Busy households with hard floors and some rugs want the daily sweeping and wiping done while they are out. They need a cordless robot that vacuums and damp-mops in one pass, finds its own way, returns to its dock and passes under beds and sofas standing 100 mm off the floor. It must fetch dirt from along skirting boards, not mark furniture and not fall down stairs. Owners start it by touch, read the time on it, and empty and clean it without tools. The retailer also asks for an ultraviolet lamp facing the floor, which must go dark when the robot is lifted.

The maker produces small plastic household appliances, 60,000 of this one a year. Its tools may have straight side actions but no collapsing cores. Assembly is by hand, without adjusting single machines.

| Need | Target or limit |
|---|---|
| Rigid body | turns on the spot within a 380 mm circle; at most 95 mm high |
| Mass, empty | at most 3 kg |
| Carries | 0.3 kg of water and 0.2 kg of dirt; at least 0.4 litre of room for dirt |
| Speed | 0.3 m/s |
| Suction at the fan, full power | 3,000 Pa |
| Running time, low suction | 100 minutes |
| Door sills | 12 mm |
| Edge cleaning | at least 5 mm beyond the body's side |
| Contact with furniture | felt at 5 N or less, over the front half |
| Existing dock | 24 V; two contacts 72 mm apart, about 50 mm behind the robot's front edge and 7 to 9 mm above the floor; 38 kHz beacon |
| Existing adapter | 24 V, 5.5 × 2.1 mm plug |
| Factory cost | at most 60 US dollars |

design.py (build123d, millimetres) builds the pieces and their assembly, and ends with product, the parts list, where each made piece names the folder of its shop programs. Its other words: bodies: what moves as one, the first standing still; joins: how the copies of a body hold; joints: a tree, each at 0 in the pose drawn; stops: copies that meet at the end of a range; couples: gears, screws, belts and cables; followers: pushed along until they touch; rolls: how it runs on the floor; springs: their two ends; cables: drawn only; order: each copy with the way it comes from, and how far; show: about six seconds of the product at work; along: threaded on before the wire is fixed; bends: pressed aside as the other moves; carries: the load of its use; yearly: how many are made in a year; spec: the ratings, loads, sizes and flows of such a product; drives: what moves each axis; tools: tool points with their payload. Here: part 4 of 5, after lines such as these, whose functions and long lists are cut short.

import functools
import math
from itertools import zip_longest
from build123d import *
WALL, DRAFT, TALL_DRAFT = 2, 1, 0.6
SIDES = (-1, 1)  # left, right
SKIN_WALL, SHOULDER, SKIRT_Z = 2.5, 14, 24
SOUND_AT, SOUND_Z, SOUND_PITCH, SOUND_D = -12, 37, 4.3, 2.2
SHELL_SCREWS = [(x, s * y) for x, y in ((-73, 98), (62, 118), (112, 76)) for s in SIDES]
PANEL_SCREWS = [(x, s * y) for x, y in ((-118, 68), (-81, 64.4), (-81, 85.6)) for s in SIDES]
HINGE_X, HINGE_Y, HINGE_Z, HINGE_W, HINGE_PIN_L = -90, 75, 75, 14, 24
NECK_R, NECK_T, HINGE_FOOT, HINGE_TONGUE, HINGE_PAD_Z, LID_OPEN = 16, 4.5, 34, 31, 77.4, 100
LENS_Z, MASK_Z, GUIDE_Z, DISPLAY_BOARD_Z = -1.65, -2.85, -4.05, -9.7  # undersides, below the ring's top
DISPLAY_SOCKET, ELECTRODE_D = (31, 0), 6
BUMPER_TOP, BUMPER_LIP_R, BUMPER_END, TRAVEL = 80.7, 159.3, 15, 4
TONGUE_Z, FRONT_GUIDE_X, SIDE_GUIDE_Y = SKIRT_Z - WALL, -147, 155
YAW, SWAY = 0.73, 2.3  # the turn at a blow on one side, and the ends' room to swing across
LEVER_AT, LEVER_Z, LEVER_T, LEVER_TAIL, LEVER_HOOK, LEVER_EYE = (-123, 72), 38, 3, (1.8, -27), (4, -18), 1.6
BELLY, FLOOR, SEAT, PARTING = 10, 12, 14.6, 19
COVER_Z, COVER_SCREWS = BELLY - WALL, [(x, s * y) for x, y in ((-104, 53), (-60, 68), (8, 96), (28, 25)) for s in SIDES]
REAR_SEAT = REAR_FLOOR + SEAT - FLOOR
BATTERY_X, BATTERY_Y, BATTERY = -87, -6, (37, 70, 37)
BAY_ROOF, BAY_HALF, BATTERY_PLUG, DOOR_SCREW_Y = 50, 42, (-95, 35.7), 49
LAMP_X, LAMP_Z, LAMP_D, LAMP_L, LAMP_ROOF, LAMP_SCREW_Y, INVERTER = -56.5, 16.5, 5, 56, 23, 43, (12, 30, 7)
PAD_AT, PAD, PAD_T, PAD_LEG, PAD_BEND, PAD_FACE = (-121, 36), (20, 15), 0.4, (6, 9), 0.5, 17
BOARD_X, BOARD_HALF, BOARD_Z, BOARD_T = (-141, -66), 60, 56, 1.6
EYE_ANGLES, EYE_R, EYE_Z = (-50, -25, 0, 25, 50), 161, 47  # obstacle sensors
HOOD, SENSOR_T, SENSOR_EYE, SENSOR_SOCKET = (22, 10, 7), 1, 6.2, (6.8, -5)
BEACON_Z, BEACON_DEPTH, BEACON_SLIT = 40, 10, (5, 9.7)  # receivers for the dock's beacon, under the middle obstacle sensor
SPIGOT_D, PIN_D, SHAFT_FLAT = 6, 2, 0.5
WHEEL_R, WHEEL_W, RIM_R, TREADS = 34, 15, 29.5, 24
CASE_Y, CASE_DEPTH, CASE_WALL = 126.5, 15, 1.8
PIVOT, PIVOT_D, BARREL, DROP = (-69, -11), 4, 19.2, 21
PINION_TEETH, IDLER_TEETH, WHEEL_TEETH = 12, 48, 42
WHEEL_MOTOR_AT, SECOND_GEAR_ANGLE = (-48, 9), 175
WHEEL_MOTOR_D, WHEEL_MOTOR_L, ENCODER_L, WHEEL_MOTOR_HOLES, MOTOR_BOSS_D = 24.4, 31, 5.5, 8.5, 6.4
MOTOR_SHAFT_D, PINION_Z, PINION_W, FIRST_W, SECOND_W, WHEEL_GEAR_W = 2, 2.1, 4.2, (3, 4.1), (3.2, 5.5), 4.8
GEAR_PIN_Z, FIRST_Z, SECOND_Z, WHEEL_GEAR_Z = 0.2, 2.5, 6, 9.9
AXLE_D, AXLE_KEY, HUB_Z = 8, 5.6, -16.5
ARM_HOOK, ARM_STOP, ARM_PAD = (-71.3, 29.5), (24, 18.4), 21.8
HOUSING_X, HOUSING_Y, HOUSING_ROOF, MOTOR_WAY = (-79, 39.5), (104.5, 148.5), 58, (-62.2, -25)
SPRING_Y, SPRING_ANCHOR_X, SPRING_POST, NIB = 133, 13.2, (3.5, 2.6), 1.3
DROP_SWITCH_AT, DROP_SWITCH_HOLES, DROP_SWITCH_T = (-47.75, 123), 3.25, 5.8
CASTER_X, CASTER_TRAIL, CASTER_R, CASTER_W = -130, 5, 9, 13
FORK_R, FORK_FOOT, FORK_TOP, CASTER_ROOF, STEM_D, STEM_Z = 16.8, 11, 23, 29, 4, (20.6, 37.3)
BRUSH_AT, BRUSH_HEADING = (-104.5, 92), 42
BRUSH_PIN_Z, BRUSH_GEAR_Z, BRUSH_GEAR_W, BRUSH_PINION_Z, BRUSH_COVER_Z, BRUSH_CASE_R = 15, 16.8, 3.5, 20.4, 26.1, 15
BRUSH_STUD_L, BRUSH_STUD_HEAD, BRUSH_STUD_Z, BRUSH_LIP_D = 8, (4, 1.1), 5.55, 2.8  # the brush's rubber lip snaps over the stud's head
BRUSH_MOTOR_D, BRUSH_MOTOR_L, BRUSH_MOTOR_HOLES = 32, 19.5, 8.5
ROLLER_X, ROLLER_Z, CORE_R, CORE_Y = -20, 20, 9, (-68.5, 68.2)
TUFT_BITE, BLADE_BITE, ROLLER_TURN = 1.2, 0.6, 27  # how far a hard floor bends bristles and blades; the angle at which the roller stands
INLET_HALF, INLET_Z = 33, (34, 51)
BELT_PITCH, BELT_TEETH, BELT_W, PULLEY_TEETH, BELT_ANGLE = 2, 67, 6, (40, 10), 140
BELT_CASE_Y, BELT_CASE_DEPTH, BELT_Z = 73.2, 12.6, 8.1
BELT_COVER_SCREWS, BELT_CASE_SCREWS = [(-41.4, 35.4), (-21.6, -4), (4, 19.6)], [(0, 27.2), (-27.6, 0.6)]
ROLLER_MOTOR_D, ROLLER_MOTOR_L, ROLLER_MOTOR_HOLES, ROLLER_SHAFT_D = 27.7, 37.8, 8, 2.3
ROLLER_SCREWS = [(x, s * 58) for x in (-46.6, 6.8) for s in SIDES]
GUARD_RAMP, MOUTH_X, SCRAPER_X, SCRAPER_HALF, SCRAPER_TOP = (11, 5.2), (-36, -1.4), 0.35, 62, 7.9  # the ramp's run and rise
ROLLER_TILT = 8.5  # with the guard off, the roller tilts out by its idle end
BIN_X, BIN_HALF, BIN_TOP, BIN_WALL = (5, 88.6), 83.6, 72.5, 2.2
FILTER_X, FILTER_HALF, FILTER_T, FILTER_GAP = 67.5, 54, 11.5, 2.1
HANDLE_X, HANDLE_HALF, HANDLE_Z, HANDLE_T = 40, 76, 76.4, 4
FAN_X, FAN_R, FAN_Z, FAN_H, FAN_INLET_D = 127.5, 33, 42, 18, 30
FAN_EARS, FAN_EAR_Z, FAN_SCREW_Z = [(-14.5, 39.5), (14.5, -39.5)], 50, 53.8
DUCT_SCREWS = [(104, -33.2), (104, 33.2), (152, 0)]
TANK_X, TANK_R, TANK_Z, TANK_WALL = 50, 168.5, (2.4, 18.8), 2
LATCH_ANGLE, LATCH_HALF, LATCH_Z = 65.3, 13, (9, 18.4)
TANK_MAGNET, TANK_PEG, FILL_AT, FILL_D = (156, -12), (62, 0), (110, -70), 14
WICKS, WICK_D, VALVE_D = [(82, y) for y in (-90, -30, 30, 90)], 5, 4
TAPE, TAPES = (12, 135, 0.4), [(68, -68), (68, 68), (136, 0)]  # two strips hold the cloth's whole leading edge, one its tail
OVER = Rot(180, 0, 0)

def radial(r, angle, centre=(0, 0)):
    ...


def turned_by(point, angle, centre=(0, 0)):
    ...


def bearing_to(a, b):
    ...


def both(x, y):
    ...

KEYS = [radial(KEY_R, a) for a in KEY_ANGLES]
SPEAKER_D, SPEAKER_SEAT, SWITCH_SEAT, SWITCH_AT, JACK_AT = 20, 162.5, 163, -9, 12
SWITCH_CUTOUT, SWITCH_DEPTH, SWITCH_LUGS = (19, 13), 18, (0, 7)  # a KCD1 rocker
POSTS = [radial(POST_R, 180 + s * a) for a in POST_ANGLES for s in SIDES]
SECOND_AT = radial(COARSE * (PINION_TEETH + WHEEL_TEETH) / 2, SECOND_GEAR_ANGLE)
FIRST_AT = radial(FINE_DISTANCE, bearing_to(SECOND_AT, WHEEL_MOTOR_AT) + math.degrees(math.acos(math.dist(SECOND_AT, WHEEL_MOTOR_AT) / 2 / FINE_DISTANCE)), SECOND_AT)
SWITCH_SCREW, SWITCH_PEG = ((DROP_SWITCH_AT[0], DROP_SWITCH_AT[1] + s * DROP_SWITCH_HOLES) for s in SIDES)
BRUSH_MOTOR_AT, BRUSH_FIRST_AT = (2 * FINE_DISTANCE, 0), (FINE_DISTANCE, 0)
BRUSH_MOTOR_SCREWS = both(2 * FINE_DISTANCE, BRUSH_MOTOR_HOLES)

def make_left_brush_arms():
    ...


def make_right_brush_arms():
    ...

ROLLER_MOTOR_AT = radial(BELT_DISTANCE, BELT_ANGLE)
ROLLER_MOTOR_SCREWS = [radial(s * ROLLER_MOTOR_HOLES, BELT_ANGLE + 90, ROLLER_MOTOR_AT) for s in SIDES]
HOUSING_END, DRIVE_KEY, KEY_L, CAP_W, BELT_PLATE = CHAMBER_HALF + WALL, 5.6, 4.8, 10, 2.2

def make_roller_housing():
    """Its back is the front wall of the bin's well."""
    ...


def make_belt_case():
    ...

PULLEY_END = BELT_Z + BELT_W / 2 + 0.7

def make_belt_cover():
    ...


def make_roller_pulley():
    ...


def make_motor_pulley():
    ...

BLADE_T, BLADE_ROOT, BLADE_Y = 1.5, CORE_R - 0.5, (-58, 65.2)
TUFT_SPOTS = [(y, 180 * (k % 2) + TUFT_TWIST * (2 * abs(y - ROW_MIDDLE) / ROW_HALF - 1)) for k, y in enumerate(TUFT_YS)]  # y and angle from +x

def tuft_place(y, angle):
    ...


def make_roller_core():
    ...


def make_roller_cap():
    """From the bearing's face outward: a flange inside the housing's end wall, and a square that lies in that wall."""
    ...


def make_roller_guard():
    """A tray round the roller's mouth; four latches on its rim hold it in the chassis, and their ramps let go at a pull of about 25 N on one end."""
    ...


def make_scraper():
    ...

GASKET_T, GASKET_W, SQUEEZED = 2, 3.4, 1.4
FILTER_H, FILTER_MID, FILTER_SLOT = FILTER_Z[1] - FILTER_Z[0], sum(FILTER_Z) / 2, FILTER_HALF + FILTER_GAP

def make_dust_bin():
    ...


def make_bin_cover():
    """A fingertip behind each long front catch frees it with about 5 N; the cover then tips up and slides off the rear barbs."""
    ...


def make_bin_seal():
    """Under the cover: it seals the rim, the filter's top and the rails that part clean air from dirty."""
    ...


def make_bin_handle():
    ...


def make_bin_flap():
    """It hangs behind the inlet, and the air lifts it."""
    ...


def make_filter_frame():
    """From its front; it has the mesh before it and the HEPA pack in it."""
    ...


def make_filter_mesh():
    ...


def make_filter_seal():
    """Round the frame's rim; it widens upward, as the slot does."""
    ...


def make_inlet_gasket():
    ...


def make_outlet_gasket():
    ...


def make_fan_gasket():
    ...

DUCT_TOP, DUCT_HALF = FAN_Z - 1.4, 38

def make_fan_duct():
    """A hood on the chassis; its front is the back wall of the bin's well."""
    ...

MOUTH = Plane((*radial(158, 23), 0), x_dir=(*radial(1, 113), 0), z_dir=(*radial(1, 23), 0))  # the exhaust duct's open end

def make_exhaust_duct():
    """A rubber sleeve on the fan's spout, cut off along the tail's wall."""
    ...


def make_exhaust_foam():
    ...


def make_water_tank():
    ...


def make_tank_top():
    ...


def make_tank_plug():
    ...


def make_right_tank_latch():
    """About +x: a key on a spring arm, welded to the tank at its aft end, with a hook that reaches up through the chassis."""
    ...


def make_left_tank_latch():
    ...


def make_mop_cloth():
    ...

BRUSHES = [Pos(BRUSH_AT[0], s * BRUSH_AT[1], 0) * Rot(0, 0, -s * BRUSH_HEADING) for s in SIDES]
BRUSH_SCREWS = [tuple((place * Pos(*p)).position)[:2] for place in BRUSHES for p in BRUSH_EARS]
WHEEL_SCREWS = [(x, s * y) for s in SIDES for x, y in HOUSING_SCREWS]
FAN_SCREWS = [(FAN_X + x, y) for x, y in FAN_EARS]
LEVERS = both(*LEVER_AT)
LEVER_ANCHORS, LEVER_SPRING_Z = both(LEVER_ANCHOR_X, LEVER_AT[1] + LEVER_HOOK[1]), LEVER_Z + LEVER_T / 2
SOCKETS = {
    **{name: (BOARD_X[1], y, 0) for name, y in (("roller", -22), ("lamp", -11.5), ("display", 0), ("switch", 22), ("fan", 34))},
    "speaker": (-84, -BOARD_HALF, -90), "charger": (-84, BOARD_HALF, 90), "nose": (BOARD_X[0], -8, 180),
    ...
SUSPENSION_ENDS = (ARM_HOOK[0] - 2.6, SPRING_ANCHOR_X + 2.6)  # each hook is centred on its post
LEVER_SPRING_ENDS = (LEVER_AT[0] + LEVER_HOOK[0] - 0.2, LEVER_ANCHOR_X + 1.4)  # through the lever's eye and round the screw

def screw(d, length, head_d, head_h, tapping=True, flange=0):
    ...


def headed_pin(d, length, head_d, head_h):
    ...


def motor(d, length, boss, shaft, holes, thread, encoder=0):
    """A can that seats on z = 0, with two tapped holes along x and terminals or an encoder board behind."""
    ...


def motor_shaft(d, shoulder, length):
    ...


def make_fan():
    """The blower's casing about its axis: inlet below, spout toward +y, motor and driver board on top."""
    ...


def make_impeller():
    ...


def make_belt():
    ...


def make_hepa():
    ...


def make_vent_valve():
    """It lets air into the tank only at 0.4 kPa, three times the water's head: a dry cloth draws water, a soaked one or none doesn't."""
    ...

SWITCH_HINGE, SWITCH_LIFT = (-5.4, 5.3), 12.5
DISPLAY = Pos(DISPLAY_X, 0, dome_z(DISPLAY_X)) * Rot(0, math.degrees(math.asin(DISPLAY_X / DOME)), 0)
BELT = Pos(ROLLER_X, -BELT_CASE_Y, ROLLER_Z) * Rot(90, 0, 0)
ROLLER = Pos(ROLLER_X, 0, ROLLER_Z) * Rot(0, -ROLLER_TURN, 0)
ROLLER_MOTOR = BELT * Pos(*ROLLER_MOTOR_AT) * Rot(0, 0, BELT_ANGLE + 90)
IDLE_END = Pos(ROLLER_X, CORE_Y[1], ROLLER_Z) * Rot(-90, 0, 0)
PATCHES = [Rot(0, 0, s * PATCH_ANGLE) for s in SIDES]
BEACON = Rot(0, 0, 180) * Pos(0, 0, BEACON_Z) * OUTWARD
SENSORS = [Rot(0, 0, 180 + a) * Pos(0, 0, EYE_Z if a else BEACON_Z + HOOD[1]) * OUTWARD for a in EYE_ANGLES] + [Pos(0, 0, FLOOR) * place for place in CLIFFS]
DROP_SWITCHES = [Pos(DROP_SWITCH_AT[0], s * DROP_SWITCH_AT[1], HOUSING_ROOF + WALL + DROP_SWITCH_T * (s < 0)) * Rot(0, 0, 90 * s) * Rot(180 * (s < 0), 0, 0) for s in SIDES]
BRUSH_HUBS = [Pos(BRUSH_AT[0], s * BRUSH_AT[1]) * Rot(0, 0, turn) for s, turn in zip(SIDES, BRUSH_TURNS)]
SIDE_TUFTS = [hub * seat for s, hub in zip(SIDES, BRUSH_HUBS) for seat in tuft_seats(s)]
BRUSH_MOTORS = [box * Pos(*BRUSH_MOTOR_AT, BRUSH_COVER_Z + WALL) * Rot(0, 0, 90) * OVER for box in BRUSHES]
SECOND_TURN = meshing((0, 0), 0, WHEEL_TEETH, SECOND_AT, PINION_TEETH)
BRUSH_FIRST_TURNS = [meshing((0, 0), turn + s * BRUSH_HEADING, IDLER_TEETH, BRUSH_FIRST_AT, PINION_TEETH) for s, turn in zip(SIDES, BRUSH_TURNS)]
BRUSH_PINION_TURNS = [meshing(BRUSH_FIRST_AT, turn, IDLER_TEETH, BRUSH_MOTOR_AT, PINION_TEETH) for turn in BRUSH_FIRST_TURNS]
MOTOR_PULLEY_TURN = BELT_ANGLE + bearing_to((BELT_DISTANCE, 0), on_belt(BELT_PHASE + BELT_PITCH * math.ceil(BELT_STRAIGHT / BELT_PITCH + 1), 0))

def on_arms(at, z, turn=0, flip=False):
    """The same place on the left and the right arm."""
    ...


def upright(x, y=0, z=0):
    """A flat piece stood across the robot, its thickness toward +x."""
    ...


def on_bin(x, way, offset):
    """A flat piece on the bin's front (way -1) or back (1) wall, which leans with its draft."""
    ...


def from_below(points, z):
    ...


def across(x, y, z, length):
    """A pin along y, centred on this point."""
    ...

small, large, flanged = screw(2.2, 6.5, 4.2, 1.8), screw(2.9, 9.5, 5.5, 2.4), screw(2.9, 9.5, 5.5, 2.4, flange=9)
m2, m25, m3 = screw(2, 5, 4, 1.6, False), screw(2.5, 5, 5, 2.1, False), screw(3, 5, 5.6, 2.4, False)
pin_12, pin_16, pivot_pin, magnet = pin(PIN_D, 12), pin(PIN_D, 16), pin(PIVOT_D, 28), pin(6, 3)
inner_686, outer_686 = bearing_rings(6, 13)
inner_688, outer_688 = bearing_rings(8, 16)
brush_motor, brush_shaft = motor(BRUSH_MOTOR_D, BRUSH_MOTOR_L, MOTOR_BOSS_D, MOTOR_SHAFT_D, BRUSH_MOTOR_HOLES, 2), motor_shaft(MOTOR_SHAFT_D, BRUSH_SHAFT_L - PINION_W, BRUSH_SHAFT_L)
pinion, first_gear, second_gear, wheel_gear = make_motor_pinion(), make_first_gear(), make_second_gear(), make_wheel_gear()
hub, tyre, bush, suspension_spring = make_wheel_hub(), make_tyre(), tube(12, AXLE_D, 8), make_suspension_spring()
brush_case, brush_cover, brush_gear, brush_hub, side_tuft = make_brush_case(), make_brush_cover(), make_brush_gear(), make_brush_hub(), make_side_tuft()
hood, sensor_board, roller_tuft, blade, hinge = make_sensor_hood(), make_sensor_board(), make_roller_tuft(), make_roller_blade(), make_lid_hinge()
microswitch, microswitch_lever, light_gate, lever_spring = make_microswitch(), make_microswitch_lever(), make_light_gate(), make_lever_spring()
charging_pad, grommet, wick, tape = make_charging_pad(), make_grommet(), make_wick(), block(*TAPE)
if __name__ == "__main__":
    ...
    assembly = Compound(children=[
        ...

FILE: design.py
        *[p * second_gear for p in on_arms(SECOND_AT, SECOND_Z, SECOND_TURN)],  # Second gear
        *[p * pin_16 for at in (FIRST_AT, SECOND_AT) for p in on_arms(at, GEAR_PIN_Z)],  # Gear pin
        *[p * wheel_gear for p in on_arms((0, 0), 0)],  # Wheel gear
        *[p * hub for p in on_arms((0, 0), HUB_Z)],  # Wheel hub
        *[p * tyre for p in on_arms((0, 0), HUB_Z)],  # Tyre
        *[p * flanged for p in on_arms((0, 0), HUB_Z, flip=True)],  # Hub screw
        *[Pos(SUSPENSION_ENDS[0], s * SPRING_Y, WHEEL_R + ARM_HOOK[1]) * Rot(0, 90, 0) * suspension_spring for s in SIDES],  # Suspension spring
        *[p * microswitch for p in DROP_SWITCHES],  # Drop switch
        *[p * microswitch_lever for p in DROP_SWITCHES],  # Drop switch lever
        *[Pos(*p, HOUSING_ROOF + WALL + DROP_SWITCH_T) * screw(2, 10, 3.6, 1.5) for p in both(*SWITCH_SCREW)],  # Switch screw
        *[p * brush_case for p in BRUSHES],  # Brush case
        *[p * brush_cover for p in BRUSHES],  # Brush cover
        *[Pos(*p, BRUSH_COVER_Z + WALL) * small for p in BRUSH_SCREWS],  # Brush cover screw
        *[p * small for p in from_below(BRUSH_SCREWS, SEAT - WALL)],  # Brush case screw
        *[p * brush_motor for p in BRUSH_MOTORS],  # Brush motor
        *[p * Rot(0, 0, 90 - turn) * brush_shaft for p, turn in zip(BRUSH_MOTORS, BRUSH_PINION_TURNS)],  # Brush motor shaft
        *[box * p * m2 for box in BRUSHES for p in from_below(BRUSH_MOTOR_SCREWS, BRUSH_COVER_Z)],  # Brush motor screw
        *[box * Pos(*BRUSH_MOTOR_AT, BRUSH_PINION_Z) * Rot(0, 0, turn) * pinion for box, turn in zip(BRUSHES, BRUSH_PINION_TURNS)],  # Motor pinion
        *[box * Pos(*BRUSH_FIRST_AT, BRUSH_GEAR_Z + sum(FIRST_W)) * Rot(0, 0, turn) * OVER * first_gear for box, turn in zip(BRUSHES, BRUSH_FIRST_TURNS)],  # First gear
        *[box * Pos(*BRUSH_FIRST_AT, BRUSH_PIN_Z) * pin_12 for box in BRUSHES],  # Brush gear pin
        *[p * brush_gear for p in BRUSH_HUBS],  # Brush gear
        *[p * brush_hub for p in BRUSH_HUBS],  # Brush hub
        BRUSH_HUBS[0] * make_left_brush_arms(),  # Left brush arms-1
        BRUSH_HUBS[1] * make_right_brush_arms(),  # Right brush arms-1
        *[p * side_tuft for p in SIDE_TUFTS],  # Side bristle tuft
        *[Pos(*p, BRUSH_STUD_Z) * headed_pin(PIN_D, BRUSH_STUD_L, *BRUSH_STUD_HEAD) for p in both(*BRUSH_AT)],  # Brush stud
        Location() * make_roller_housing(),  # Roller housing-1
        *[p * small for p in from_below(ROLLER_SCREWS, SEAT - WALL)],  # Roller housing screw
        BELT * make_belt_case(),  # Belt case-1
        *[BELT * Pos(*p, BELT_PLATE) * small for p in BELT_CASE_SCREWS],  # Belt case screw
        BELT * make_belt_cover(),  # Belt cover-1
        *[BELT * Pos(*p, BELT_CASE_DEPTH + 1.8) * small for p in BELT_COVER_SCREWS],  # Belt cover screw
        ROLLER_MOTOR * motor(ROLLER_MOTOR_D, ROLLER_MOTOR_L, 10, ROLLER_SHAFT_D, ROLLER_MOTOR_HOLES, 2.5),  # Roller motor-1
        BELT * Pos(*ROLLER_MOTOR_AT) * Rot(0, 0, MOTOR_PULLEY_TURN) * motor_shaft(ROLLER_SHAFT_D, BELT_Z - BELT_W / 2 - 0.3, 12),  # Roller motor shaft-1
        *[BELT * Pos(*p, BELT_PLATE) * m25 for p in ROLLER_MOTOR_SCREWS],  # Roller motor screw
        BELT * Pos(*ROLLER_MOTOR_AT) * Rot(0, 0, MOTOR_PULLEY_TURN) * make_motor_pulley(),  # Motor pulley-1
        BELT * Rot(0, 0, ROLLER_TURN) * make_roller_pulley(),  # Roller pulley-1
        BELT * Pos(0, 0, BELT_Z) * Rot(0, 0, BELT_ANGLE) * make_belt(),  # Belt-1
        BELT * Pos(0, 0, BELT_PLATE - 5) * inner_688,  # Drive bearing inner ring-1
        BELT * Pos(0, 0, BELT_PLATE - 5) * outer_688,  # Drive bearing outer ring-1
        *[p * Pos(0, 0, -5) * inner_686 for p in (BELT * Pos(0, 0, PULLEY_END), IDLE_END)],  # End bearing inner ring
        *[p * Pos(0, 0, -5) * outer_686 for p in (BELT * Pos(0, 0, PULLEY_END), IDLE_END)],  # End bearing outer ring
        ROLLER * make_roller_core(),  # Roller core-1
        *[ROLLER * tuft_place(*spot) * roller_tuft for spot in TUFT_SPOTS],  # Roller bristle tuft
        *[ROLLER * Rot(0, a, 0) * upright(-BLADE_T / 2) * blade for a in (0, 180)],  # Roller blade
        IDLE_END * make_roller_cap(),  # Roller cap-1
        Location() * make_roller_guard(),  # Roller guard-1
        upright(SCRAPER_X - 0.5) * make_scraper(),  # Scraper-1
        Location() * make_dust_bin(),  # Dust bin-1
        Location() * make_bin_cover(),  # Bin cover-1
        Pos(0, 0, BIN_TOP - GASKET_T) * make_bin_seal(),  # Bin seal-1
        Location() * make_bin_handle(),  # Bin handle-1
        *[across(HANDLE_X, s * (HANDLE_HALF - 2.6), HANDLE_Z, 12) * pin_12 for s in SIDES],  # Handle pin
        on_bin(BIN_X[0] + BIN_WALL, -1, 0) * make_bin_flap(),  # Bin flap-1
        on_bin(BIN_X[0], -1, -GASKET_T) * make_inlet_gasket(),  # Inlet gasket-1
        on_bin(BIN_X[1], 1, 0) * make_outlet_gasket(),  # Outlet gasket-1
        upright(FILTER_X, 0, FILTER_MID) * make_filter_frame(),  # Filter frame-1
        upright(FILTER_X - 0.5, 0, FILTER_MID) * make_filter_mesh(),  # Filter mesh-1
        upright(FILTER_X + FILTER_T / 2 - 3, 0, FILTER_MID) * make_filter_seal(),  # Filter seal-1
        upright(FILTER_X + 1.5, 0, FILTER_MID) * make_hepa(),  # HEPA filter-1
        Location() * make_fan_duct(),  # Fan duct-1
        *[p * small for p in from_below(DUCT_SCREWS, REAR_SEAT - WALL)],  # Duct screw
        Pos(FAN_X, 0, DUCT_TOP) * make_fan_gasket(),  # Fan gasket-1
        Pos(FAN_X, 0) * make_fan(),  # Fan-1
        Pos(FAN_X, 0) * make_impeller(),  # Fan impeller-1
        *[Pos(*p, FAN_EAR_Z) * grommet for p in FAN_SCREWS],  # Fan grommet
        *[Pos(*p, FAN_SCREW_Z) * flanged for p in FAN_SCREWS],  # Fan screw
        Location() * make_exhaust_duct(),  # Exhaust duct-1
        MOUTH.location * make_exhaust_foam(),  # Exhaust foam-1
        Location() * make_water_tank(),  # Water tank-1
        Location() * make_tank_top(),  # Tank top-1
        Pos(*FILL_AT, TANK_Z[1] - 2) * make_tank_plug(),  # Tank plug-1
        Pos(*FILL_AT, TANK_Z[1] - 0.8) * make_vent_valve(),  # Vent valve-1
        Rot(0, 0, -LATCH_ANGLE) * make_left_tank_latch(),  # Left tank latch-1
        Rot(0, 0, LATCH_ANGLE) * make_right_tank_latch(),  # Right tank latch-1
        *[Pos(*TANK_MAGNET, z) * magnet for z in (TANK_Z[1] - 3, PARTING)],  # Tank magnet
        *[Pos(*p, TANK_Z[0]) * wick for p in WICKS],  # Wick
        *[Pos(*p, TANK_Z[0] + TAPE[2]) * tape for p in TAPES],  # Hook tape
        *[Pos(*p, TANK_Z[0]) * tape for p in TAPES],  # Loop tape
        Location() * make_mop_cloth(),  # Mop cloth-1
    ])


# The product's description
UP, DOWN, AHEAD, AFT, LEFT, RIGHT = [0, 0, 1], [0, 0, -1], [-1, 0, 0], [1, 0, 0], [0, -1, 0], [0, 1, 0]
HANDS = [(1, -1, "left"), (2, 1, "right")]  # copy number, side, name
BODY_PAINT, BAND_PAINT, BLACK, WHITE = "#5a5351 paint", "#5e5959 paint", "black plastic", "white plastic"
POM = "acetal (POM)"


def made(material, finish, *names, **more):
    return {name: {"folder": name.lower().replace(" ", "_"), "material": material, "finish": finish, **more} for name in names}


def bought(what, *names, **more):
    return {name: {"bought": what, **more} for name in names}


def tapped(d, pitch, holes):
    return [{"male": False, "d": d, "pitch": pitch, "from": [s * holes, 0, 0], "to": [s * holes, 0, -3.6]} for s in SIDES]


def copies(name, *numbers):
    """Copies 1 to n of a piece, or those of the numbers given."""
    return [f"{name}-{n}" for n in (range(1, numbers[0] + 1) if len(numbers) == 1 else numbers)]


def point(place, *local):
    return [round(v, 3) for v in (place * Pos(*local)).position]


def way(place, *local):
    return [round(b - a, 4) for a, b in zip(place.position, (place * Pos(*local)).position)]


def put(names, direction, travel=20, **more):
    return {"put": names if isinstance(names, list) else [names], "from": direction, "travel": travel, **more}


def group(name, first, *steps):
    return {"group": name, "steps": [{"put": first if isinstance(first, list) else [first]}, *steps]}


def hinge_joint(name, on, at, axis, moves=None, **more):
    return {"name": name, "type": "hinge", "on": on, "moves": moves or name, "at": at, "axis": axis, **more}


WHEEL_MOTOR, BRUSH_MOTOR = "brushed DC motor 370, 12 V, 4900 rpm, 3 mN m, with flatted shaft, Hall encoder and 100 nF suppression", "brushed DC motor 500 flat, 12 V, 2800 rpm, 1.7 mN m, with flatted shaft and 100 nF suppression"
ROLLER_DRIVE, BLOWER = "brushed DC motor 385, 14.4 V, 5200 rpm, 10 mN m, with flatted shaft and 100 nF suppression", "brushless motor with centrifugal blower, 14.4 V 28 W, 22500 rpm, 3000 Pa, with driver and Hall speed output"
MICROSWITCH, ROCKER = "wheel-drop microswitch 12.8 x 5.8 with hinge lever, changeover, 1 A", "rectangular rocker switch KCD1, 21 x 15, cut-out 19 x 13, 1-pole, 10 A"
FORMING = [{"male": True, "d": 2.9, "pitch": -1.3, "from": [0, 0, 0], "to": [0, 0, -9.5]}]
PIECES = {
    **made("ABS", BLACK, "Chassis", "Bottom cover", "Battery door", "Lamp guard", "Bumper retainer", "Light mask", "Sensor hood", "Beacon hood", "Left wheel housing", "Right wheel housing", "Roller housing", "Fan duct", "Lid hinge"),
    **made("ABS", BODY_PAINT, "Top shell", "Bumper"),
    **made("ABS", BAND_PAINT, "Front panel", "Lid"),
    **made("ABS", "#46403e plastic", "Speaker grille", "Switch panel"),
    **made("ABS", "#e8e8ea paint", "Trim ring"),
    **made("ABS", "#3a3a3c plastic", "Wheel hub", "Brush hub", "Brush case", "Brush cover", "Belt case", "Belt cover", "Roller core", "Roller guard", "Bin handle", "Filter frame"),
    **made("ABS", "clear", "Dust bin", "Bin cover"),
    **made("ABS", "#a9c6e2 clear plastic", "Water tank", "Tank top"),
    **made("ABS", WHITE, "Left tank latch", "Right tank latch", "Digit reflector"),
    **made("PC", "#2b2624 plastic", "Bumper window"),
    **made("PC", WHITE, "Light guide", "Diffuser"),
    **made("acrylic", "#101010 clear plastic", "Display lens"),
    **made("PA6-GF30", "#2c2c2e plastic", "Left gear case", "Right gear case", "Left gear cover", "Right gear cover"),
    **made("PA6", "#e9e4d4 plastic", "First gear"),
    **made("PA6", BLACK, "Caster bush"),
    **made(POM, WHITE, "Second gear", "Wheel gear", "Brush gear", "Motor pinion", "Roller pulley", "Motor pulley", "Roller cap", "Left bumper lever", "Right bumper lever"),
    **made(POM, BLACK, "Caster fork", "Caster roller"),
    **made("TPE", "black rubber", "Tyre", "Left brush arms", "Right brush arms"),
    **made("rubber EPDM", "#191817 rubber", "Rub strip", "Exhaust duct"),
    **made("rubber NR", "#d9622b rubber", "Roller blade", "Scraper"),
    **made("rubber NR", "grey rubber", "Bin flap", flexible=True),
    **made("silicone", "#5d8fc7 rubber", "Tank plug"),
    **made("foam", "#2a2a2a foam", "Inlet gasket", "Outlet gasket", "Fan gasket", "Bin seal", "Filter seal", "Exhaust foam", "Battery pad"),
    **made("fabric", "#dfe5ea fabric", "Mop cloth", "Filter mesh"),
    **made("felt", "white felt", "Wick"),
    **made("brass C260", "nickel", "Charging pad"),
    **made("stainless steel 304", "stainless steel", "Caster stem"),
    **made("spring steel", "zinc steel", "Suspension spring", "Lever spring"),
    **made("FR4", "green", "Main board", "Display board", "Sensor board", "Beacon board"),
    **bought("TAPPING 2.2x6.5", "Panel screw", "Display screw", "Retainer screw", "Spring screw", "Sensor screw", "Beacon screw", "Door screw", "Cover screw", "Lamp screw", "Housing screw", "Gear cover screw", "Brush cover screw", "Brush case screw",
             "Roller housing screw", "Belt case screw", "Belt cover screw", "Duct screw"),
    **bought("TAPPING 2.9x9.5", "Shell screw", "Board screw"),
    **bought("flange-head screw for plastics 2.9 x 9.5", "Lever screw", "Hub screw", "Fan screw", material="steel", finish="zinc steel", grams=1, threads=FORMING),
    **bought("flange-head screw for plastics 2.9 x 9.5, flange 12", "Guide screw", material="steel", finish="zinc steel", grams=1.4, threads=FORMING),
    **bought("pan-head screw for plastics 2 x 10", "Switch screw", material="steel", finish="zinc steel", grams=0.3, threads=[{"male": True, "d": 2, "pitch": -0.9, "from": [0, 0, 0], "to": [0, 0, -10]}]),
    # The motors' screws are bought with a locking patch, which isn't drawn
    **bought("ISO7045 M3x5", "Wheel motor screw"),
    **bought("ISO7045 M2.5x5", "Roller motor screw"),
    **bought("ISO7045 M2x5", "Brush motor screw"),
    **bought("ISO2338 2x12", "Brush gear pin"),
    **bought("ISO2338 2x16", "Gear pin"),
    **bought("ISO2338 2x24", "Hinge pin"),
    # Pins that no blind hole keeps in are knurled where the plastic grips them, and drawn plain
    **bought("knurled pin 2 x 12", "Handle pin", material="steel", finish="steel", grams=0.3),
    **bought("knurled pin 2 x 20", "Caster axle", material="steel", finish="steel", grams=0.5),
    **bought("knurled pin 4 x 28", "Pivot pin", material="steel", finish="steel", grams=2.7),
    **bought("knurled pin 2 x 8 with flat head 4 x 1.1", "Brush stud", material="steel", finish="steel", grams=0.3),
    **bought("MAGNET 6x3", "Lid magnet", "Tank magnet"),
    **bought("BEARING 688", "Drive bearing inner ring", "Drive bearing outer ring"),
    **bought("BEARING 686", "End bearing inner ring", "End bearing outer ring"),
    **bought("JACK 5.5x2.1", "Charging socket"),
    **bought("ISO4035 M8x1", "Socket nut"),
    **bought("sintered bronze bush 8 x 12 x 8", "Wheel bush", material="bronze", finish="bronze", grams=3.3),
    **bought(WHEEL_MOTOR, "Wheel motor", material="steel", finish="zinc steel", grams=58, threads=tapped(3, 0.5, WHEEL_MOTOR_HOLES)),
    **bought(WHEEL_MOTOR, "Wheel motor shaft", material="steel", finish="steel", grams=0.3),
    **bought(BRUSH_MOTOR, "Brush motor", material="steel", finish="zinc steel", grams=44, threads=tapped(2, 0.4, BRUSH_MOTOR_HOLES)),
    **bought(BRUSH_MOTOR, "Brush motor shaft", material="steel", finish="steel", grams=0.3),
    **bought(ROLLER_DRIVE, "Roller motor", material="steel", finish="zinc steel", grams=75, threads=tapped(2.5, 0.45, ROLLER_MOTOR_HOLES)),
    **bought(ROLLER_DRIVE, "Roller motor shaft", material="steel", finish="steel", grams=0.5),
    **bought(BLOWER, "Fan", material="pbt", finish="#d9dadb plastic", grams=125),
    **bought(BLOWER, "Fan impeller", material="pbt", finish=BLACK, grams=22),
    **bought("rubber grommet 6 x 9 x 12", "Fan grommet", material="rubber", finish="black rubber", grams=0.3),
    **bought("timing belt GT2, 2 mm pitch, 6 wide, endless, 134 long, 67 teeth", "Belt", material="rubber", finish="black rubber", grams=1, flexible=True),
    **bought("lithium-ion battery pack 4S1P 18650, 14.8 V 3.5 Ah, 8 A, with protection, balancing and thermistor", "Battery", material="PVC", finish="#2456b8 plastic", grams=215),

    **bought("HEPA filter pack H11, 104 x 40 x 10", "HEPA filter", material="paper", finish="white paper", grams=10),
    **bought("UV-C cold-cathode tube 5 x 56, 1 W", "UV lamp", material="glass", finish="clear", grams=2),
    **bought("potted inverter for a cold-cathode tube, 15 V 1.5 W", "Lamp inverter", material="pbt", finish=BLACK, grams=7),
    **bought("slotted photo-interrupter, 3 mm gap", "Light gate", material="PC", finish=BLACK, grams=0.5),
    **bought("Mylar voice speaker, 20 across, 8 ohm, 0.8 W", "Speaker", material="steel", finish="zinc steel", grams=3),
    **bought(MICROSWITCH, "Drop switch", material="pbt", finish=BLACK, grams=0.5),
    **bought(MICROSWITCH, "Drop switch lever", material="stainless steel 301", finish="stainless steel", grams=0.1),
    **bought(ROCKER, "Main switch", material="pa66", finish=BLACK, grams=3),
    **bought(ROCKER, "Main switch rocker", material="pa66", finish=BLACK, grams=1),
    **bought("nylon bristle tuft, 0.2 filament, 37 long", "Side bristle tuft", material="PA6", finish="#0c0c0c plastic", grams=0.4, flexible=True),
    **bought("nylon bristle tuft, 0.15 filament, 14 long", "Roller bristle tuft", material="PA6", finish="#0c0c0c plastic", grams=0.1, flexible=True),
    **bought("conductive foam post 6 x 4.5, self-adhesive", "Touch electrode", material="foam", finish="grey foam", grams=0.05),
    **bought("low-profile hook-and-loop fastener 12 x 135", "Hook tape", "Loop tape", material="fabric", finish="white fabric", grams=0.4),
    **bought("silicone duckbill check valve 4 mm, opens at 0.4 kPa", "Vent valve", material="silicone", finish="white rubber", grams=0.05),
}

BODIES = {
    "frame": ["Chassis-1"],
    "lid": ["Lid-1", *copies("Lid hinge", 2), *copies("Lid magnet", 2)],
    "bumper": ["Bumper-1", "Bumper window-1", "Rub strip-1", "Bumper retainer-1", *copies("Retainer screw", len(POSTS))],
    "caster": ["Caster fork-1", "Caster stem-1", "Caster axle-1"],
    "caster roller": ["Caster roller-1"],
    "roller": ["Roller core-1", "Roller pulley-1", "Drive bearing inner ring-1", *copies("End bearing outer ring", 2), *copies("Roller blade", 2), *copies("Roller bristle tuft", len(TUFT_SPOTS))],
    "roller motor": ["Roller motor shaft-1", "Motor pulley-1"],
    "fan": ["Fan impeller-1"],
    "bin": ["Dust bin-1", "Bin cover-1", "Inlet gasket-1", "Outlet gasket-1", "Bin seal-1", "Filter frame-1", "Filter mesh-1", "Filter seal-1", "HEPA filter-1"],
    "bin handle": ["Bin handle-1", *copies("Handle pin", 2)],
    "bin flap": ["Bin flap-1"],
    "main switch": ["Main switch rocker-1"],
}
JOINS = [
    *[[a, b, "glue"] for a, b in [
        ("Trim ring-1", "Front panel-1"), ("Light mask-1", "Trim ring-1"), ("Display lens-1", "Light mask-1"), ("Speaker grille-1", "Top shell-1"), ("Switch panel-1", "Top shell-1"), ("Speaker-1", "Speaker grille-1"),
        ("Bumper window-1", "Bumper-1"), ("Rub strip-1", "Bumper-1"), ("UV lamp-1", "Lamp guard-1"), ("Lamp inverter-1", "Chassis-1"), ("Battery pad-1", "Chassis-1"), ("Scraper-1", "Roller guard-1"), ("Bin flap-1", "Dust bin-1"),
        ("Inlet gasket-1", "Dust bin-1"), ("Outlet gasket-1", "Dust bin-1"), ("Bin seal-1", "Bin cover-1"),
        *[(c, "Filter frame-1") for c in ("Filter mesh-1", "Filter seal-1", "HEPA filter-1")], ("Fan gasket-1", "Fan duct-1"), ("Exhaust foam-1", "Exhaust duct-1"),
        ("Tank magnet-1", "Tank top-1"), ("Tank magnet-2", "Chassis-1"), *zip(copies("Lid magnet", 4), ["Lid-1", "Lid-1", "Top shell-1", "Top shell-1"])]],
    *[[c, "Display board-1", "glue"] for c in copies("Touch electrode", len(KEYS))],
    *[[c, "Beacon hood-1" if angle == 0 else "Chassis-1", "glue"] for c, angle in zip_longest(copies("Sensor hood", len(SENSORS)), EYE_ANGLES)], ["Beacon hood-1", "Chassis-1", "glue"],
    *[[c, "Roller core-1", "glue"] for c in copies("Roller blade", 2)],
    *[[c, "Roller core-1", "press"] for c in copies("Roller bristle tuft", len(TUFT_SPOTS))],  # each is doubled over a wire anchor, which isn't drawn, and driven into its blind hole
    *[[a, b, "press"] for a, b in [
        ("Caster stem-1", "Caster fork-1"), ("Caster axle-1", "Caster fork-1"), ("Motor pulley-1", "Roller motor shaft-1"), ("Drive bearing outer ring-1", "Belt case-1"), ("Drive bearing inner ring-1", "Roller pulley-1"),
        ("End bearing outer ring-1", "Roller pulley-1"), ("End bearing outer ring-2", "Roller core-1"), ("End bearing inner ring-2", "Roller cap-1"), ("Exhaust duct-1", "Fan-1"), ("Tank plug-1", "Tank top-1"),
        ("Vent valve-1", "Tank plug-1")]],
    *[[c, "Water tank-1", "press"] for c in copies("Wick", len(WICKS))],
    *[[c, "Water tank-1", "glue"] for c in copies("Hook tape", len(TAPES))], *[[c, "Mop cloth-1", "sew"] for c in copies("Loop tape", len(TAPES))],
    ["Tank top-1", "Water tank-1", "weld"], ["Tank magnet-1", "Tank magnet-2", "magnet"],
    ["Roller guard-1", "Chassis-1", "snap"], ["Caster bush-1", "Chassis-1", "snap"], ["Bin cover-1", "Dust bin-1", "snap"], ["Main switch-1", "Switch panel-1", "snap"],
]
JOINTS = [
    hinge_joint("lid", "frame", [HINGE_X, 0, HINGE_Z], LEFT, range=[0, LID_OPEN], holds_by="hand"),  # magnets hold it shut, and open it leans past centre on its stop
    # A blow on one side, out to the flank, pushes the bumper half way in and turns it: that side's lever goes 3.3 and trips its gate, the other only 0.7
    {"name": "bumper", "type": "turn-slide", "on": "frame", "moves": "bumper", "at": [FRONT_GUIDE_X, 0, SKIRT_Z], "axis": AFT, "about": UP,
     "range": {"slide": [0, TRAVEL], "turn": [-YAW, YAW]}, "after": {"bumper.slide": TRAVEL / 2}},
    hinge_joint("caster", "frame", [CASTER_X, 0, CASTER_ROOF], UP),
    hinge_joint("caster roller", "caster", [CASTER_X + CASTER_TRAIL, 0, CASTER_R], LEFT),
    hinge_joint("roller", "frame", [ROLLER_X, 0, ROLLER_Z], LEFT),  # its underside sweeps aft, up the scraper and into the throat
    hinge_joint("roller motor", "frame", point(ROLLER_MOTOR, 0, 0, 0), LEFT),
    hinge_joint("fan", "frame", [FAN_X, 0, FAN_Z + FAN_H], UP),
    # The bin stays down by its weight and the grip of its two gaskets
    {"name": "bin", "type": "slide", "on": "frame", "moves": "bin", "at": [HANDLE_X, 0, BIN_TOP], "axis": UP, "range": [0, 65], "comes_out": True, "holds_by": "hand", "after": {"lid": LID_OPEN}},
    hinge_joint("bin handle", "bin", [HANDLE_X, 0, HANDLE_Z], LEFT, range=[0, 180], holds_by="hand", after={"lid": LID_OPEN}),
    hinge_joint("bin flap", "bin", point(on_bin(BIN_X[0] + BIN_WALL, -1, 0), 0, INLET_Z[1] + 7, 0.5), LEFT, range=[0, 60], flexes="Bin flap-1", holds_by="load"),
    hinge_joint("main switch", "frame", point(PATCHES[1], SWITCH_SEAT + 0.75, SWITCH_AT, SOUND_Z), UP, range=[0, 22], holds_by=["Main switch rocker-1", "Main switch-1"]),
]
STOPS = [{"joint": "lid", "at": LID_OPEN, "between": ["Lid hinge-1", "Front panel-1"]}, {"joint": "lid", "at": 0, "between": ["Lid-1", "Top shell-1"]},
         *[{"joint": "bumper.slide", "at": at, "between": ["Bumper retainer-1", "Chassis-1"]} for at in (0, TRAVEL)]]
COUPLES = [{"follows": "roller motor", "drive": "roller", "between": ["Motor pulley-1", "Roller pulley-1"], "belt": "Belt-1"}]
DRIVES = [{"joint": "roller", "by": ["Roller motor-1", "Roller motor shaft-1"], "rated": 0.036, "peak": 0.15, "speed": 7200},
          {"joint": "fan", "by": ["Fan-1", "Fan impeller-1"], "rated": 0.009, "peak": 0.02, "speed": 135000}]
FOLLOWERS, SPRINGS, MODULES = [], [], []

for n, s, hand in HANDS:
    one = lambda name, step=0: f"{name}-{n + step}"
    own = lambda name: f"{hand.title()} {name}-1"
    arm, wheel, brush, lever = (f"{hand} {name}" for name in ("arm", "wheel", "brush", "lever"))
    outward, inward = [0, s, 0], [0, -s, 0]
    axle = lambda at: [at[0], s * CASE_Y, WHEEL_R + at[1]]
    tufts, motor_screws = copies("Side bristle tuft", 2 * n - 1, 2 * n), copies("Brush motor screw", 2 * n - 1, 2 * n)
    gear_pins, cover_screws, wheel_motor_screws = copies("Gear pin", n, n + 2), copies("Gear cover screw", n, n + 2, n + 4), copies("Wheel motor screw", n, n + 2)
    BODIES |= {
        arm: [own("gear case"), own("gear cover"), one("Pivot pin"), one("Wheel bush"), one("Wheel motor"), *gear_pins, *cover_screws, *wheel_motor_screws],
        wheel: [one("Wheel gear"), one("Wheel hub"), one("Tyre"), one("Hub screw")],
        f"{wheel} second gear": [one("Second gear")], f"{wheel} first gear": [one("First gear")], f"{wheel} motor": [one("Wheel motor shaft"), one("Motor pinion")],
        brush: [one("Brush gear"), one("Brush hub"), own("brush arms"), one("Brush stud"), *tufts],
        f"{brush} first gear": [one("First gear", 2)], f"{brush} motor": [one("Brush motor shaft"), one("Motor pinion", 2)],
        lever: [own("bumper lever")], f"{hand} drop switch": [one("Drop switch lever")],
    }
    JOINS += [
        *[[c, own("gear case"), "press"] for c in (one("Pivot pin"), one("Wheel bush"), *gear_pins)],
        [one("Motor pinion"), one("Wheel motor shaft"), "press"], [one("Motor pinion", 2), one("Brush motor shaft"), "press"], [one("Brush gear pin"), one("Brush case"), "press"],
        [one("Brush stud"), one("Brush gear"), "press"], [own("brush arms"), one("Brush stud"), "snap"],
        [one("Tyre"), one("Wheel hub"), "overmould"],
        *[[own("brush arms"), c, "overmould"] for c in (one("Brush hub"), *tufts)],
        [one("Lid hinge"), "Lid-1", "weld"], [one("Handle pin"), "Bin handle-1", "press"],
        [one("Light gate"), "Main board-1", "solder"], [one("Charging pad"), "Chassis-1", "glue"],
        [own("tank latch"), "Water tank-1", "weld"], [own("tank latch"), "Chassis-1", "snap"],
    ]
    JOINTS += [
        hinge_joint(arm, "frame", axle(PIVOT), RIGHT, range=[0, DROP], lifted=True),
        *[hinge_joint(wheel + stage, arm, axle(at), LEFT) for stage, at in (("", (0, 0)), (" second gear", SECOND_AT), (" first gear", FIRST_AT), (" motor", WHEEL_MOTOR_AT))],
        *[hinge_joint(brush + stage, "frame", point(BRUSHES[n - 1], *at, BRUSH_GEAR_Z), [0, 0, s]) for stage, at in (("", (0, 0)), (" first gear", BRUSH_FIRST_AT), (" motor", BRUSH_MOTOR_AT))],
        hinge_joint(lever, "frame", [*LEVERS[n - 1], LEVER_Z], [0, 0, -s], range=[0, 10]),
        hinge_joint(f"{hand} drop switch", "frame", point(DROP_SWITCHES[n - 1], *SWITCH_HINGE, 2.9), [0, 0, -s], range=[0, 10.5]),
    ]
    STOPS += [{"joint": arm, "at": 0, "between": [own("gear case"), own("wheel housing")]}, {"joint": arm, "at": DROP, "between": [own("gear case"), "Chassis-1"]}]
    mesh = lambda follows, drive, teeth, a, b: {"follows": follows, "drive": drive, "ratio": -teeth / PINION_TEETH, "between": [a, b]}
    COUPLES += [
        mesh(f"{wheel} second gear", wheel, WHEEL_TEETH, one("Second gear"), one("Wheel gear")),
        mesh(f"{wheel} first gear", f"{wheel} second gear", IDLER_TEETH, one("First gear"), one("Second gear")),
        mesh(f"{wheel} motor", f"{wheel} first gear", IDLER_TEETH, one("Motor pinion"), one("First gear")),
        mesh(f"{brush} first gear", brush, IDLER_TEETH, one("First gear", 2), one("Brush gear")),
        mesh(f"{brush} motor", f"{brush} first gear", IDLER_TEETH, one("Motor pinion", 2), one("First gear", 2)),
    ]
    DRIVES += [{"joint": wheel, "by": [one("Wheel motor"), one("Wheel motor shaft")], "rated": 0.13, "peak": 0.6, "speed": 510},
               {"joint": brush, "by": [one("Brush motor"), one("Brush motor shaft")], "rated": 0.024, "peak": 0.1, "speed": 960}]
    FOLLOWERS += [{"joint": lever, "between": [own("bumper lever"), "Bumper-1"], "toward": -1}, {"joint": f"{hand} drop switch", "between": [one("Drop switch lever"), own("gear case")], "toward": -1}]
    SPRINGS += [
        {"copy": one("Suspension spring"), **{end: [body, [x, s * SPRING_Y, WHEEL_R + ARM_HOOK[1]]] for end, body, x in zip(("from", "to"), (arm, "frame"), SUSPENSION_ENDS)}},
        {"copy": one("Lever spring"), **{end: [body, [x, LEVER_ANCHORS[n - 1][1], LEVER_SPRING_Z]] for end, body, x in zip(("from", "to"), (lever, "frame"), LEVER_SPRING_ENDS)}},
    ]
    MODULES += [
        group(f"{hand} tyre", one("Wheel hub"), {"put": [one("Tyre")], "in_place": "poured"}),  # injected round the hub in its mould
        group(f"{wheel} motor", [one("Wheel motor"), one("Wheel motor shaft")]),
        group(arm, own("gear case"), put([one("Wheel bush"), *gear_pins], outward), put(f"@{wheel} motor", inward), put(wheel_motor_screws, outward), put(one("Motor pinion"), outward),
              put(one("First gear"), outward), put(one("Second gear"), outward), put(one("Wheel gear"), outward, 35), put(own("gear cover"), outward), put(cover_screws, outward),
              put(f"@{hand} tyre", inward), put(one("Hub screw"), inward)),
        group(f"{wheel} module", own("wheel housing"), put(f"@{arm}", DOWN, 70, turn={"at": axle(PIVOT), "axis": RIGHT, "angle": DROP}), put(one("Pivot pin"), inward, 35),
              put([one("Drop switch"), one("Drop switch lever")], UP), put(one("Switch screw"), UP), put(one("Suspension spring"), UP)),
        group(f"{brush} cover", [one("Brush motor"), one("Brush motor shaft")], put(one("Brush cover"), DOWN), put(motor_screws, DOWN), put(one("Motor pinion", 2), DOWN)),
        group(f"{brush} gear", one("Brush gear"), put(one("Brush stud"), DOWN)),
        group(f"{brush} gearbox", one("Brush case"), put(one("Brush gear pin"), UP), put(f"@{brush} gear", UP, 30), put(one("First gear", 2), UP), put(f"@{brush} cover", UP),
              put(copies("Brush cover screw", 3 * n - 2, 3 * n - 1, 3 * n), UP)),
        group(brush, [one("Brush hub"), *tufts], {"put": [own("brush arms")], "in_place": "poured"}),  # injected round hub and tufts in its mould
    ]

LEFT_PATCH, RIGHT_PATCH = (way(p, -1, 0, 0) for p in PATCHES)  # toward the middle
ORDER = [
    {"put": ["Chassis-1"]},
    *MODULES,
    *[group(f"sensor {k + 1}", f"Sensor hood-{k + 1}", put(f"Sensor board-{k + 1}", way(p, 0, 0, 1)), put(f"Sensor screw-{k + 1}", way(p, 0, 0, 1))) for k, p in enumerate(SENSORS)],
    group("beacon", "Beacon hood-1", put("Beacon board-1", AFT), put("Beacon screw-1", AFT)), put("@beacon", UP, 45),
    put([f"@sensor {k + 1}" for k in range(len(SENSORS))], UP, 70),
    put([*copies("Charging pad", 2), "Tank magnet-2"], DOWN),
    group("caster", "Caster fork-1", put("Caster roller-1", DOWN), put("Caster axle-1", LEFT, 30), put("Caster bush-1", UP), put("Caster stem-1", UP, 30)),
    put("@caster", DOWN, 45), put("Lamp inverter-1", UP, 60),
    group("lamp", "Lamp guard-1", put("UV lamp-1", UP)), put("@lamp", DOWN), put(copies("Lamp screw", 2), DOWN),
    group("roller", "Roller core-1", *[put(f"Roller bristle tuft-{k + 1}", way(ROLLER * tuft_place(*spot), *UP)) for k, spot in enumerate(TUFT_SPOTS)], put("Roller blade-1", way(ROLLER, *UP)), put("Roller blade-2", way(ROLLER, *DOWN)),
          put(["End bearing inner ring-2", "End bearing outer ring-2"], RIGHT), put("Roller cap-1", RIGHT)),
    group("roller pulley", "Roller pulley-1", put(["End bearing inner ring-1", "End bearing outer ring-1"], LEFT)),
    group("belt drive", "Belt case-1", put(["Drive bearing inner ring-1", "Drive bearing outer ring-1"], LEFT), put(["Roller motor-1", "Roller motor shaft-1"], RIGHT), put(copies("Roller motor screw", 2), LEFT),
          put("@roller pulley", LEFT, 30), put("Belt-1", LEFT), put("Motor pulley-1", LEFT), put("Belt cover-1", LEFT), put(copies("Belt cover screw", 3), LEFT)),
    group("roller head", "Roller housing-1", put("@belt drive", LEFT, 50), put(copies("Belt case screw", 2), LEFT)),
    put("@roller head", UP, 75), put(copies("Roller housing screw", 4), DOWN),
    put("Fan duct-1", UP, 55), put(copies("Duct screw", 3), DOWN), put("Fan gasket-1", UP, 35),
    group("fan", ["Fan-1", "Fan impeller-1"], put(copies("Fan grommet", 2), UP), put("Exhaust duct-1", RIGHT), put("Exhaust foam-1", way(MOUTH.location, 0, 0, 1))),
    put("@fan", UP, 35), put(copies("Fan screw", 2), UP, 30),
    put(["@left brush gearbox", "@right brush gearbox"], UP, 70), put(copies("Brush case screw", 6), DOWN),
    put(["@left wheel module", "@right wheel module"], UP, 75), put(copies("Housing screw", len(WHEEL_SCREWS)), DOWN),
    group("bumper", "Bumper-1", put("Bumper window-1", AHEAD, 170), put("Rub strip-1", AHEAD, 170), put("Bumper retainer-1", DOWN), put(copies("Retainer screw", len(POSTS)), DOWN)),
    put("@bumper", UP, 60), put(copies("Guide screw", 2), UP, 70),
    *[{"put": [f"Guide screw-{n + 2}"], "path": [[0, 0, 47], [0, -s * 4, 0], [0, 0, 25]]} for n, s, _ in HANDS],  # their flanges pass inside the bumper's lip
    *[{"put": [f"{hand.title()} bumper lever-1"], "path": [[0, 0, 4], [4, -s * 4, 0], [0, 0, 45]]} for _, s, hand in HANDS],
    put(copies("Lever screw", 2), UP, 50), put(copies("Lever spring", 2), UP, 45), put(copies("Spring screw", 2), UP, 50),
    group("main board", "Main board-1", put(copies("Light gate", 2), DOWN)), put("@main board", UP, 35), put(copies("Board screw", 4), UP, 35),
    group("display board", "Display board-1", put(copies("Touch electrode", len(KEYS)), way(DISPLAY, 0, 0, 1))),
    group("display", "Trim ring-1", put("Light mask-1", way(DISPLAY, 0, 0, 1)), put("Display lens-1", way(DISPLAY, 0, 0, 1)), *[put(c, way(DISPLAY, 0, 0, -1)) for c in ("Light guide-1", "Diffuser-1", "Digit reflector-1", "@display board", copies("Display screw", 3))]),
    group("front panel", "Front panel-1", put("@display", way(DISPLAY, 0, 0, -1))),
    group("lid", "Lid-1", put([*copies("Lid magnet", 2), *copies("Lid hinge", 2)], DOWN), put("Hinge pin-1", LEFT, 30), put("Hinge pin-2", RIGHT, 30)),
    group("speaker", "Speaker grille-1", put("Speaker-1", LEFT_PATCH)),
    group("switches", "Switch panel-1", put(["Main switch-1", "Main switch rocker-1"], [-v for v in RIGHT_PATCH], 25), put("Charging socket-1", [-v for v in RIGHT_PATCH]), put("Socket nut-1", RIGHT_PATCH)),
    group("top", "Top shell-1", put(copies("Lid magnet", 3, 4), UP), put("@speaker", LEFT_PATCH), put("@switches", RIGHT_PATCH), put("@lid", UP, 30), put("@front panel", UP), put(copies("Panel screw", len(PANEL_SCREWS)), DOWN)),
    group("filter", "Filter frame-1", put("Filter mesh-1", AHEAD), put("HEPA filter-1", AFT), put("Filter seal-1", AFT)),
    group("bin cover", "Bin cover-1", put("Bin handle-1", UP), put("Handle pin-1", LEFT), put("Handle pin-2", RIGHT), put("Bin seal-1", DOWN)),
    group("bin", "Dust bin-1", put("Bin flap-1", AFT, 10), put("Inlet gasket-1", AHEAD), put("Outlet gasket-1", AFT), put("@filter", UP, 55), put("@bin cover", UP)),
    put("@bin", UP, 60),
    put("@top", UP, 60), put(copies("Shell screw", len(SHELL_SCREWS)), DOWN, 70),
    put("Bottom cover-1", DOWN), put(copies("Cover screw", len(COVER_SCREWS)), DOWN),
    put("Battery pad-1", DOWN, 55), put("Battery-1", DOWN, 50), put("Battery door-1", DOWN), put(copies("Door screw", 2), DOWN),
    {"put": ["@roller"], "turn": {"at": [ROLLER_X, CORE_Y[0] + 1.5, ROLLER_Z - 3.5], "axis": AHEAD, "angle": ROLLER_TILT}, "path": [[0, *(round(v, 2) for v in radial(KEY_L + 0.2, -ROLLER_TILT))], [0, 0, -45]]},
    group("guard", "Roller guard-1", put("Scraper-1", DOWN)), put("@guard", DOWN),
    put(["@left brush", "@right brush"], DOWN),
    group("mop", "Mop cloth-1", put(copies("Loop tape", len(TAPES)), UP)),
    group("tank", "Water tank-1", put(copies("Wick", len(WICKS)), UP), put("Tank top-1", UP), put(["Tank plug-1", "Tank magnet-1"], UP), put("Vent valve-1", UP),
          *[put(f"{hand.title()} tank latch-1", [*radial(1, s * LATCH_ANGLE), 0]) for _, s, hand in HANDS], put(copies("Hook tape", len(TAPES)), DOWN), put("@mop", DOWN)),
    put("@tank", DOWN, 30),
]


def lead(d, colour, start, *points, end, last="frame"):
    """A cable from 'start' through the points to 'end'; both ends are a place and a direction."""
    path = [start[0], *points, end[0]]
    ways = [start[1], *((Vector(c) - Vector(b)).normalized() + (Vector(b) - Vector(a)).normalized() for a, b, c in zip(path, path[1:], path[2:])), end[1]]
    bodies = ["frame"] * (len(path) - 1) + [last]
    return {"d": d, "finish": f"{colour} plastic", "through": [[body, [round(v, 1) for v in p], [round(v, 3) for v in Vector(w).normalized()]] for body, p, w in zip(bodies, path, ways)]}


def plug(name, across=0, depth=1):
    """The mouth of a socket on the main board."""
    x, y, facing = SOCKETS[name]
    return [*turned_by((-depth, across), facing, (x, y)), BOARD_Z + BOARD_T + 2.4], [*radial(1, facing), 0]


def wires(d, name, points, ends):
    """Two or three wires that run one above the other."""
    steps = [k - (len(ends) - 1) / 2 for k in range(len(ends))]
    return [lead(d, colour, plug(name, 2 * d * k), *[(x, y, z + k * d) for x, y, z in points], end=end) for k, colour, end in zip(steps, ("red", "black", "blue"), ends)]


def battery_lead(k, d, colour):
    """It hangs from its plug in a loop at the end of the bay, long enough to draw the pack out and pull the plug."""
    (x, y), r = BATTERY_PLUG, 10.5 + 4 * k
    loop = [radial(r, angle, (x + 10.5, 29)) for angle in range(180, 361, 45)]
    return lead(d, colour, ((x - 4 * k, y, BOARD_Z - 11), DOWN), *[(px, y, pz) for px, pz in loop], end=((BATTERY_X + 9 + 2.5 * k, BATTERY_Y + BATTERY[1] / 2, 44), (0, -1, 1)))


def twin_wires(start, route, place, mouth):
    """Two twin wires, for supply and for signals, from the main board to the socket on a sensor's board."""
    lifted = lambda p, s: (p[0], p[1], p[2] + s * 0.45)
    return [lead(0.9, colour, (lifted(start[0], s), start[1]), *[lifted(p, s) for p in route], end=(point(place * Pos(s, 0), *mouth), way(place, 0, 1, 0))) for s, colour in zip(SIDES, ("red", "white"))]


def sensor_leads(k, start):
    """They run along the front wall."""
    mouth = (SENSOR_SOCKET[0], SENSOR_SOCKET[1] + 1, HOOD[2] + SENSOR_T + 1.5)
    first, final = (bearing_to((0, 0), p) % 360 for p in (start[0], point(SENSORS[k], *mouth)))
    turn, far = math.copysign(1, final - first), abs(final - first) > 12
    at = lambda r, angle, z: (*radial(r, angle), z)
    if k < len(EYE_ANGLES):
        route = [at(148, first + 6 * turn, 61), at(150, final - 4 * turn, 60)] if far else []
    else:
        route = [at(145, first + 5 * turn, 59), at(145, final - 8 * turn, 51)] if far else [at(146.5, first + 0.8 * turn, 54)]
        route += [point(SENSORS[k] * Pos(0, -5.5, 6.5), *mouth)]
    return twin_wires(start, route, SENSORS[k], mouth)


# Rails, all on the main board:
#   battery 14.8 V, 3.5 A at full suction and 7 A with every drive at its peak, through JST VH plugs (10 A), AWG 18 wires, the 7 A fuse and the 10 A main switch, which cuts all drives
#   5 V 0.6 A from the buck converter, for display and speaker; 3.3 V 0.4 A from the regulator, for controller, radio, gyroscope and sensors
#   charge 24 V from the pads or the charging socket, through a 1 A fuse and a diode to a CN3704, which holds 0.5 A and 16.8 V by itself and reads the pack's thermistor
# Drives, of which the 12 V motors are pulsed down from the battery's voltage; a wheel-drop switch or a drop sensor makes the controller stop them:
#   wheels, 0.2 A, limited to 1 A: a DRV8871 bridge each; a five-core lead carries the motor and its Hall encoder
#   side brushes 0.15 A and 0.3 A peak, roller 0.6 A and 2 A peak: a low-side MOSFET with a flywheel diode, a shunt that tells of a stall, and a twin lead each
#   UV inverter 0.1 A: a low-side MOSFET whose current returns through both wheel-drop switches, so the lamp is dark whenever a wheel hangs
#   fan, 1.9 A: its own driver; a four-core lead carries supply, PWM and speed
# Inputs: five obstacle and four drop sensors and the pair of 38 kHz receivers for the dock's beacon on two twin wires each, two wheel-drop switches on three wires each,
#   two light gates on the board, touch keys on the display's ribbon. The dock stands apart from the robot, and is left out
# Each lead ends in a keyed plug, and is drawn only up to its socket
CABLES = [
    battery_lead(-1, 2, "red"), battery_lead(0, 1.3, "yellow"), battery_lead(1, 2, "black"),
    *wires(2, "switch", [(-48, 28, 59.5), (-30, 62, 57), (-8, 93, 55), (40, 94, 50), (68, 96, 41)], [(point(PATCHES[1], SWITCH_SEAT - SWITCH_DEPTH, SWITCH_AT + y, SOUND_Z), way(PATCHES[1], 1, 0, 0)) for y in SWITCH_LUGS]),
    *wires(1.3, "charger", [(-78, 65.5, 60), (-55, 71, 60), (-25, 88, 60), (0, 99, 60), (40, 99.5, 56), (62, 103, 47), (71, 115, 39)],
          [(point(PATCHES[1], SWITCH_SEAT - 13, JACK_AT, SOUND_Z + z), way(PATCHES[1], 1, 0, 0)) for z in (-2, 2)]),
    *wires(0.9, "speaker", [(-78, -65.5, 61.5), (-55, -69, 64.5), (-25, -86, 63), (0, -96, 60), (45, -97, 52), (66, -106, 43), (73, -124, 38)],
          [(point(PATCHES[0], SPEAKER_SEAT - 2.5, SOUND_AT, SOUND_Z + z), way(PATCHES[0], 1, 0, 0)) for z in (-6.3, 6.3)]),
    lead(2.6, "black", plug("fan"), (-46, 43, 62), (-22, 78, 64), (2, 92, 64.5), (82, 92, 64.5), (99, 76, 65), (99, 16, 66), end=((FAN_X - 12.5, 0, FAN_Z + FAN_H + 7), AFT)),
    lead(1.3, "black", plug("roller", 1), (-52, -22, 58), end=(point(ROLLER_MOTOR, -ROLLER_MOTOR_D / 3, 0, -ROLLER_MOTOR_L - 3), LEFT)),
    lead(1.3, "red", plug("roller", -1), (-59.5, -23, 53), (-57.5, -25, 44), end=(point(ROLLER_MOTOR, ROLLER_MOTOR_D / 3, 0, -ROLLER_MOTOR_L - 3), LEFT)),
    *[lead(1.1, colour, plug("lamp", y), (LAMP_X - 1, s - 11.5, 50), end=((LAMP_X, s - 11.5, LAMP_ROOF + WALL + INVERTER[2]), DOWN)) for s, y, colour in zip(SIDES, (-1.5, 0), ("red", "black"))],  # pins 1 and 2; the third is empty
    *[lead(0.7, "white", plug("display", y), (-40, y, 59.7), (-20, y, 59.5), (-15.5, y, 63.4), (-20, y, 67.2), (-40, y, 67.4), end=(point(DISPLAY, DISPLAY_SOCKET[0] - 1, y, DISPLAY_BOARD_Z - 2.2), AHEAD)) for y in (-2.5, -1.25, 0, 1.25, 2.5)],
    *sensor_leads(2, plug("nose", -1.5)),
    *twin_wires(plug("nose", 1.5), [(-145.5, -7, 57.5), (-148.5, 5, 52)], BEACON, (-SENSOR_SOCKET[0], SENSOR_SOCKET[1] + 1, BEACON_DEPTH + SENSOR_T + 1.5)),
]
for n, s, hand in HANDS:
    inner, outer = sorted((point(BRUSH_MOTORS[n - 1], t * BRUSH_MOTOR_D / 3, 0, -BRUSH_MOTOR_L - 2.5) for t in SIDES), key=lambda p: abs(p[1]))
    CABLES += [
        # The wheel's lead lies in a bow ahead of the lid's hinge, which pays out as the arm drops
        lead(2.6, "black", plug(f"{hand} wheel"), (-110, s * 80, 57), (-104, s * 93, 53), (-92, s * 96, 55), (-77, s * 88, 63), (-55, s * 91, 66),
             end=((WHEEL_MOTOR_AT[0], s * (CASE_Y - WHEEL_MOTOR_L - 1.6), WHEEL_R + WHEEL_MOTOR_AT[1] + WHEEL_MOTOR_D / 2 - 0.4), DOWN), last=f"{hand} arm"),
        *wires(0.9, f"{hand} drop switch", [(-114, s * 73, 62), (-95, s * 97, 65), (-72, s * 110, 65), (-43, s * 110, 65), (-33, s * 115, 64)],
              [((DROP_SWITCH_AT[0] + 5, s * (DROP_SWITCH_AT[1] + y), HOUSING_ROOF + WALL + 2.9), AHEAD) for y in (0, -5.1, 5.1)]),  # pins 1 to 3 go to NO, to COM under the lever's hinge, and to NC
        # Plus goes from pin 1 to the inner terminal, which is a different one on each motor, so the brushes turn against each other
        lead(1.1, "red", plug(f"{hand} brush", -0.75), (-93.5, s * 66, 59), (-90.5, s * 66.5, 53), end=(inner, [1, 0, -1])),
        lead(1.1, "black", plug(f"{hand} brush", 0.75), (-94.5, s * 65.5, 55.5), (-89, s * 72, 52.3), end=(outer, [1, s, -0.3])),
        lead(1, "red" if s < 0 else "black", plug(f"{hand} pad"), (-146.5, s * 34.5, 54), (-141, s * 38, 43), end=((PAD_AT[0] - PAD[0] / 2, s * PAD_AT[1], COVER_Z - PAD_T + PAD_LEG[1]), DOWN)),
        lead(1.2, "pink", ((LAMP_X, s * INVERTER[1] / 2, LAMP_ROOF + 6), [0, s, 0]), (LAMP_X, s * (LAMP_L / 2 - 1), LAMP_ROOF + 7), (LAMP_X, s * (LAMP_L / 2 + 6), LAMP_ROOF + 0.5), end=((LAMP_X, s * LAMP_L / 2, LAMP_Z), [0, -s, 0])),
        *[wire for k, across in zip((3, 7, 4, 8) if s < 0 else (1, 6, 0, 5), (-3, -1, 1, 3)) for wire in sensor_leads(k, plug(f"{hand} sensors", -s * across))],
    ]
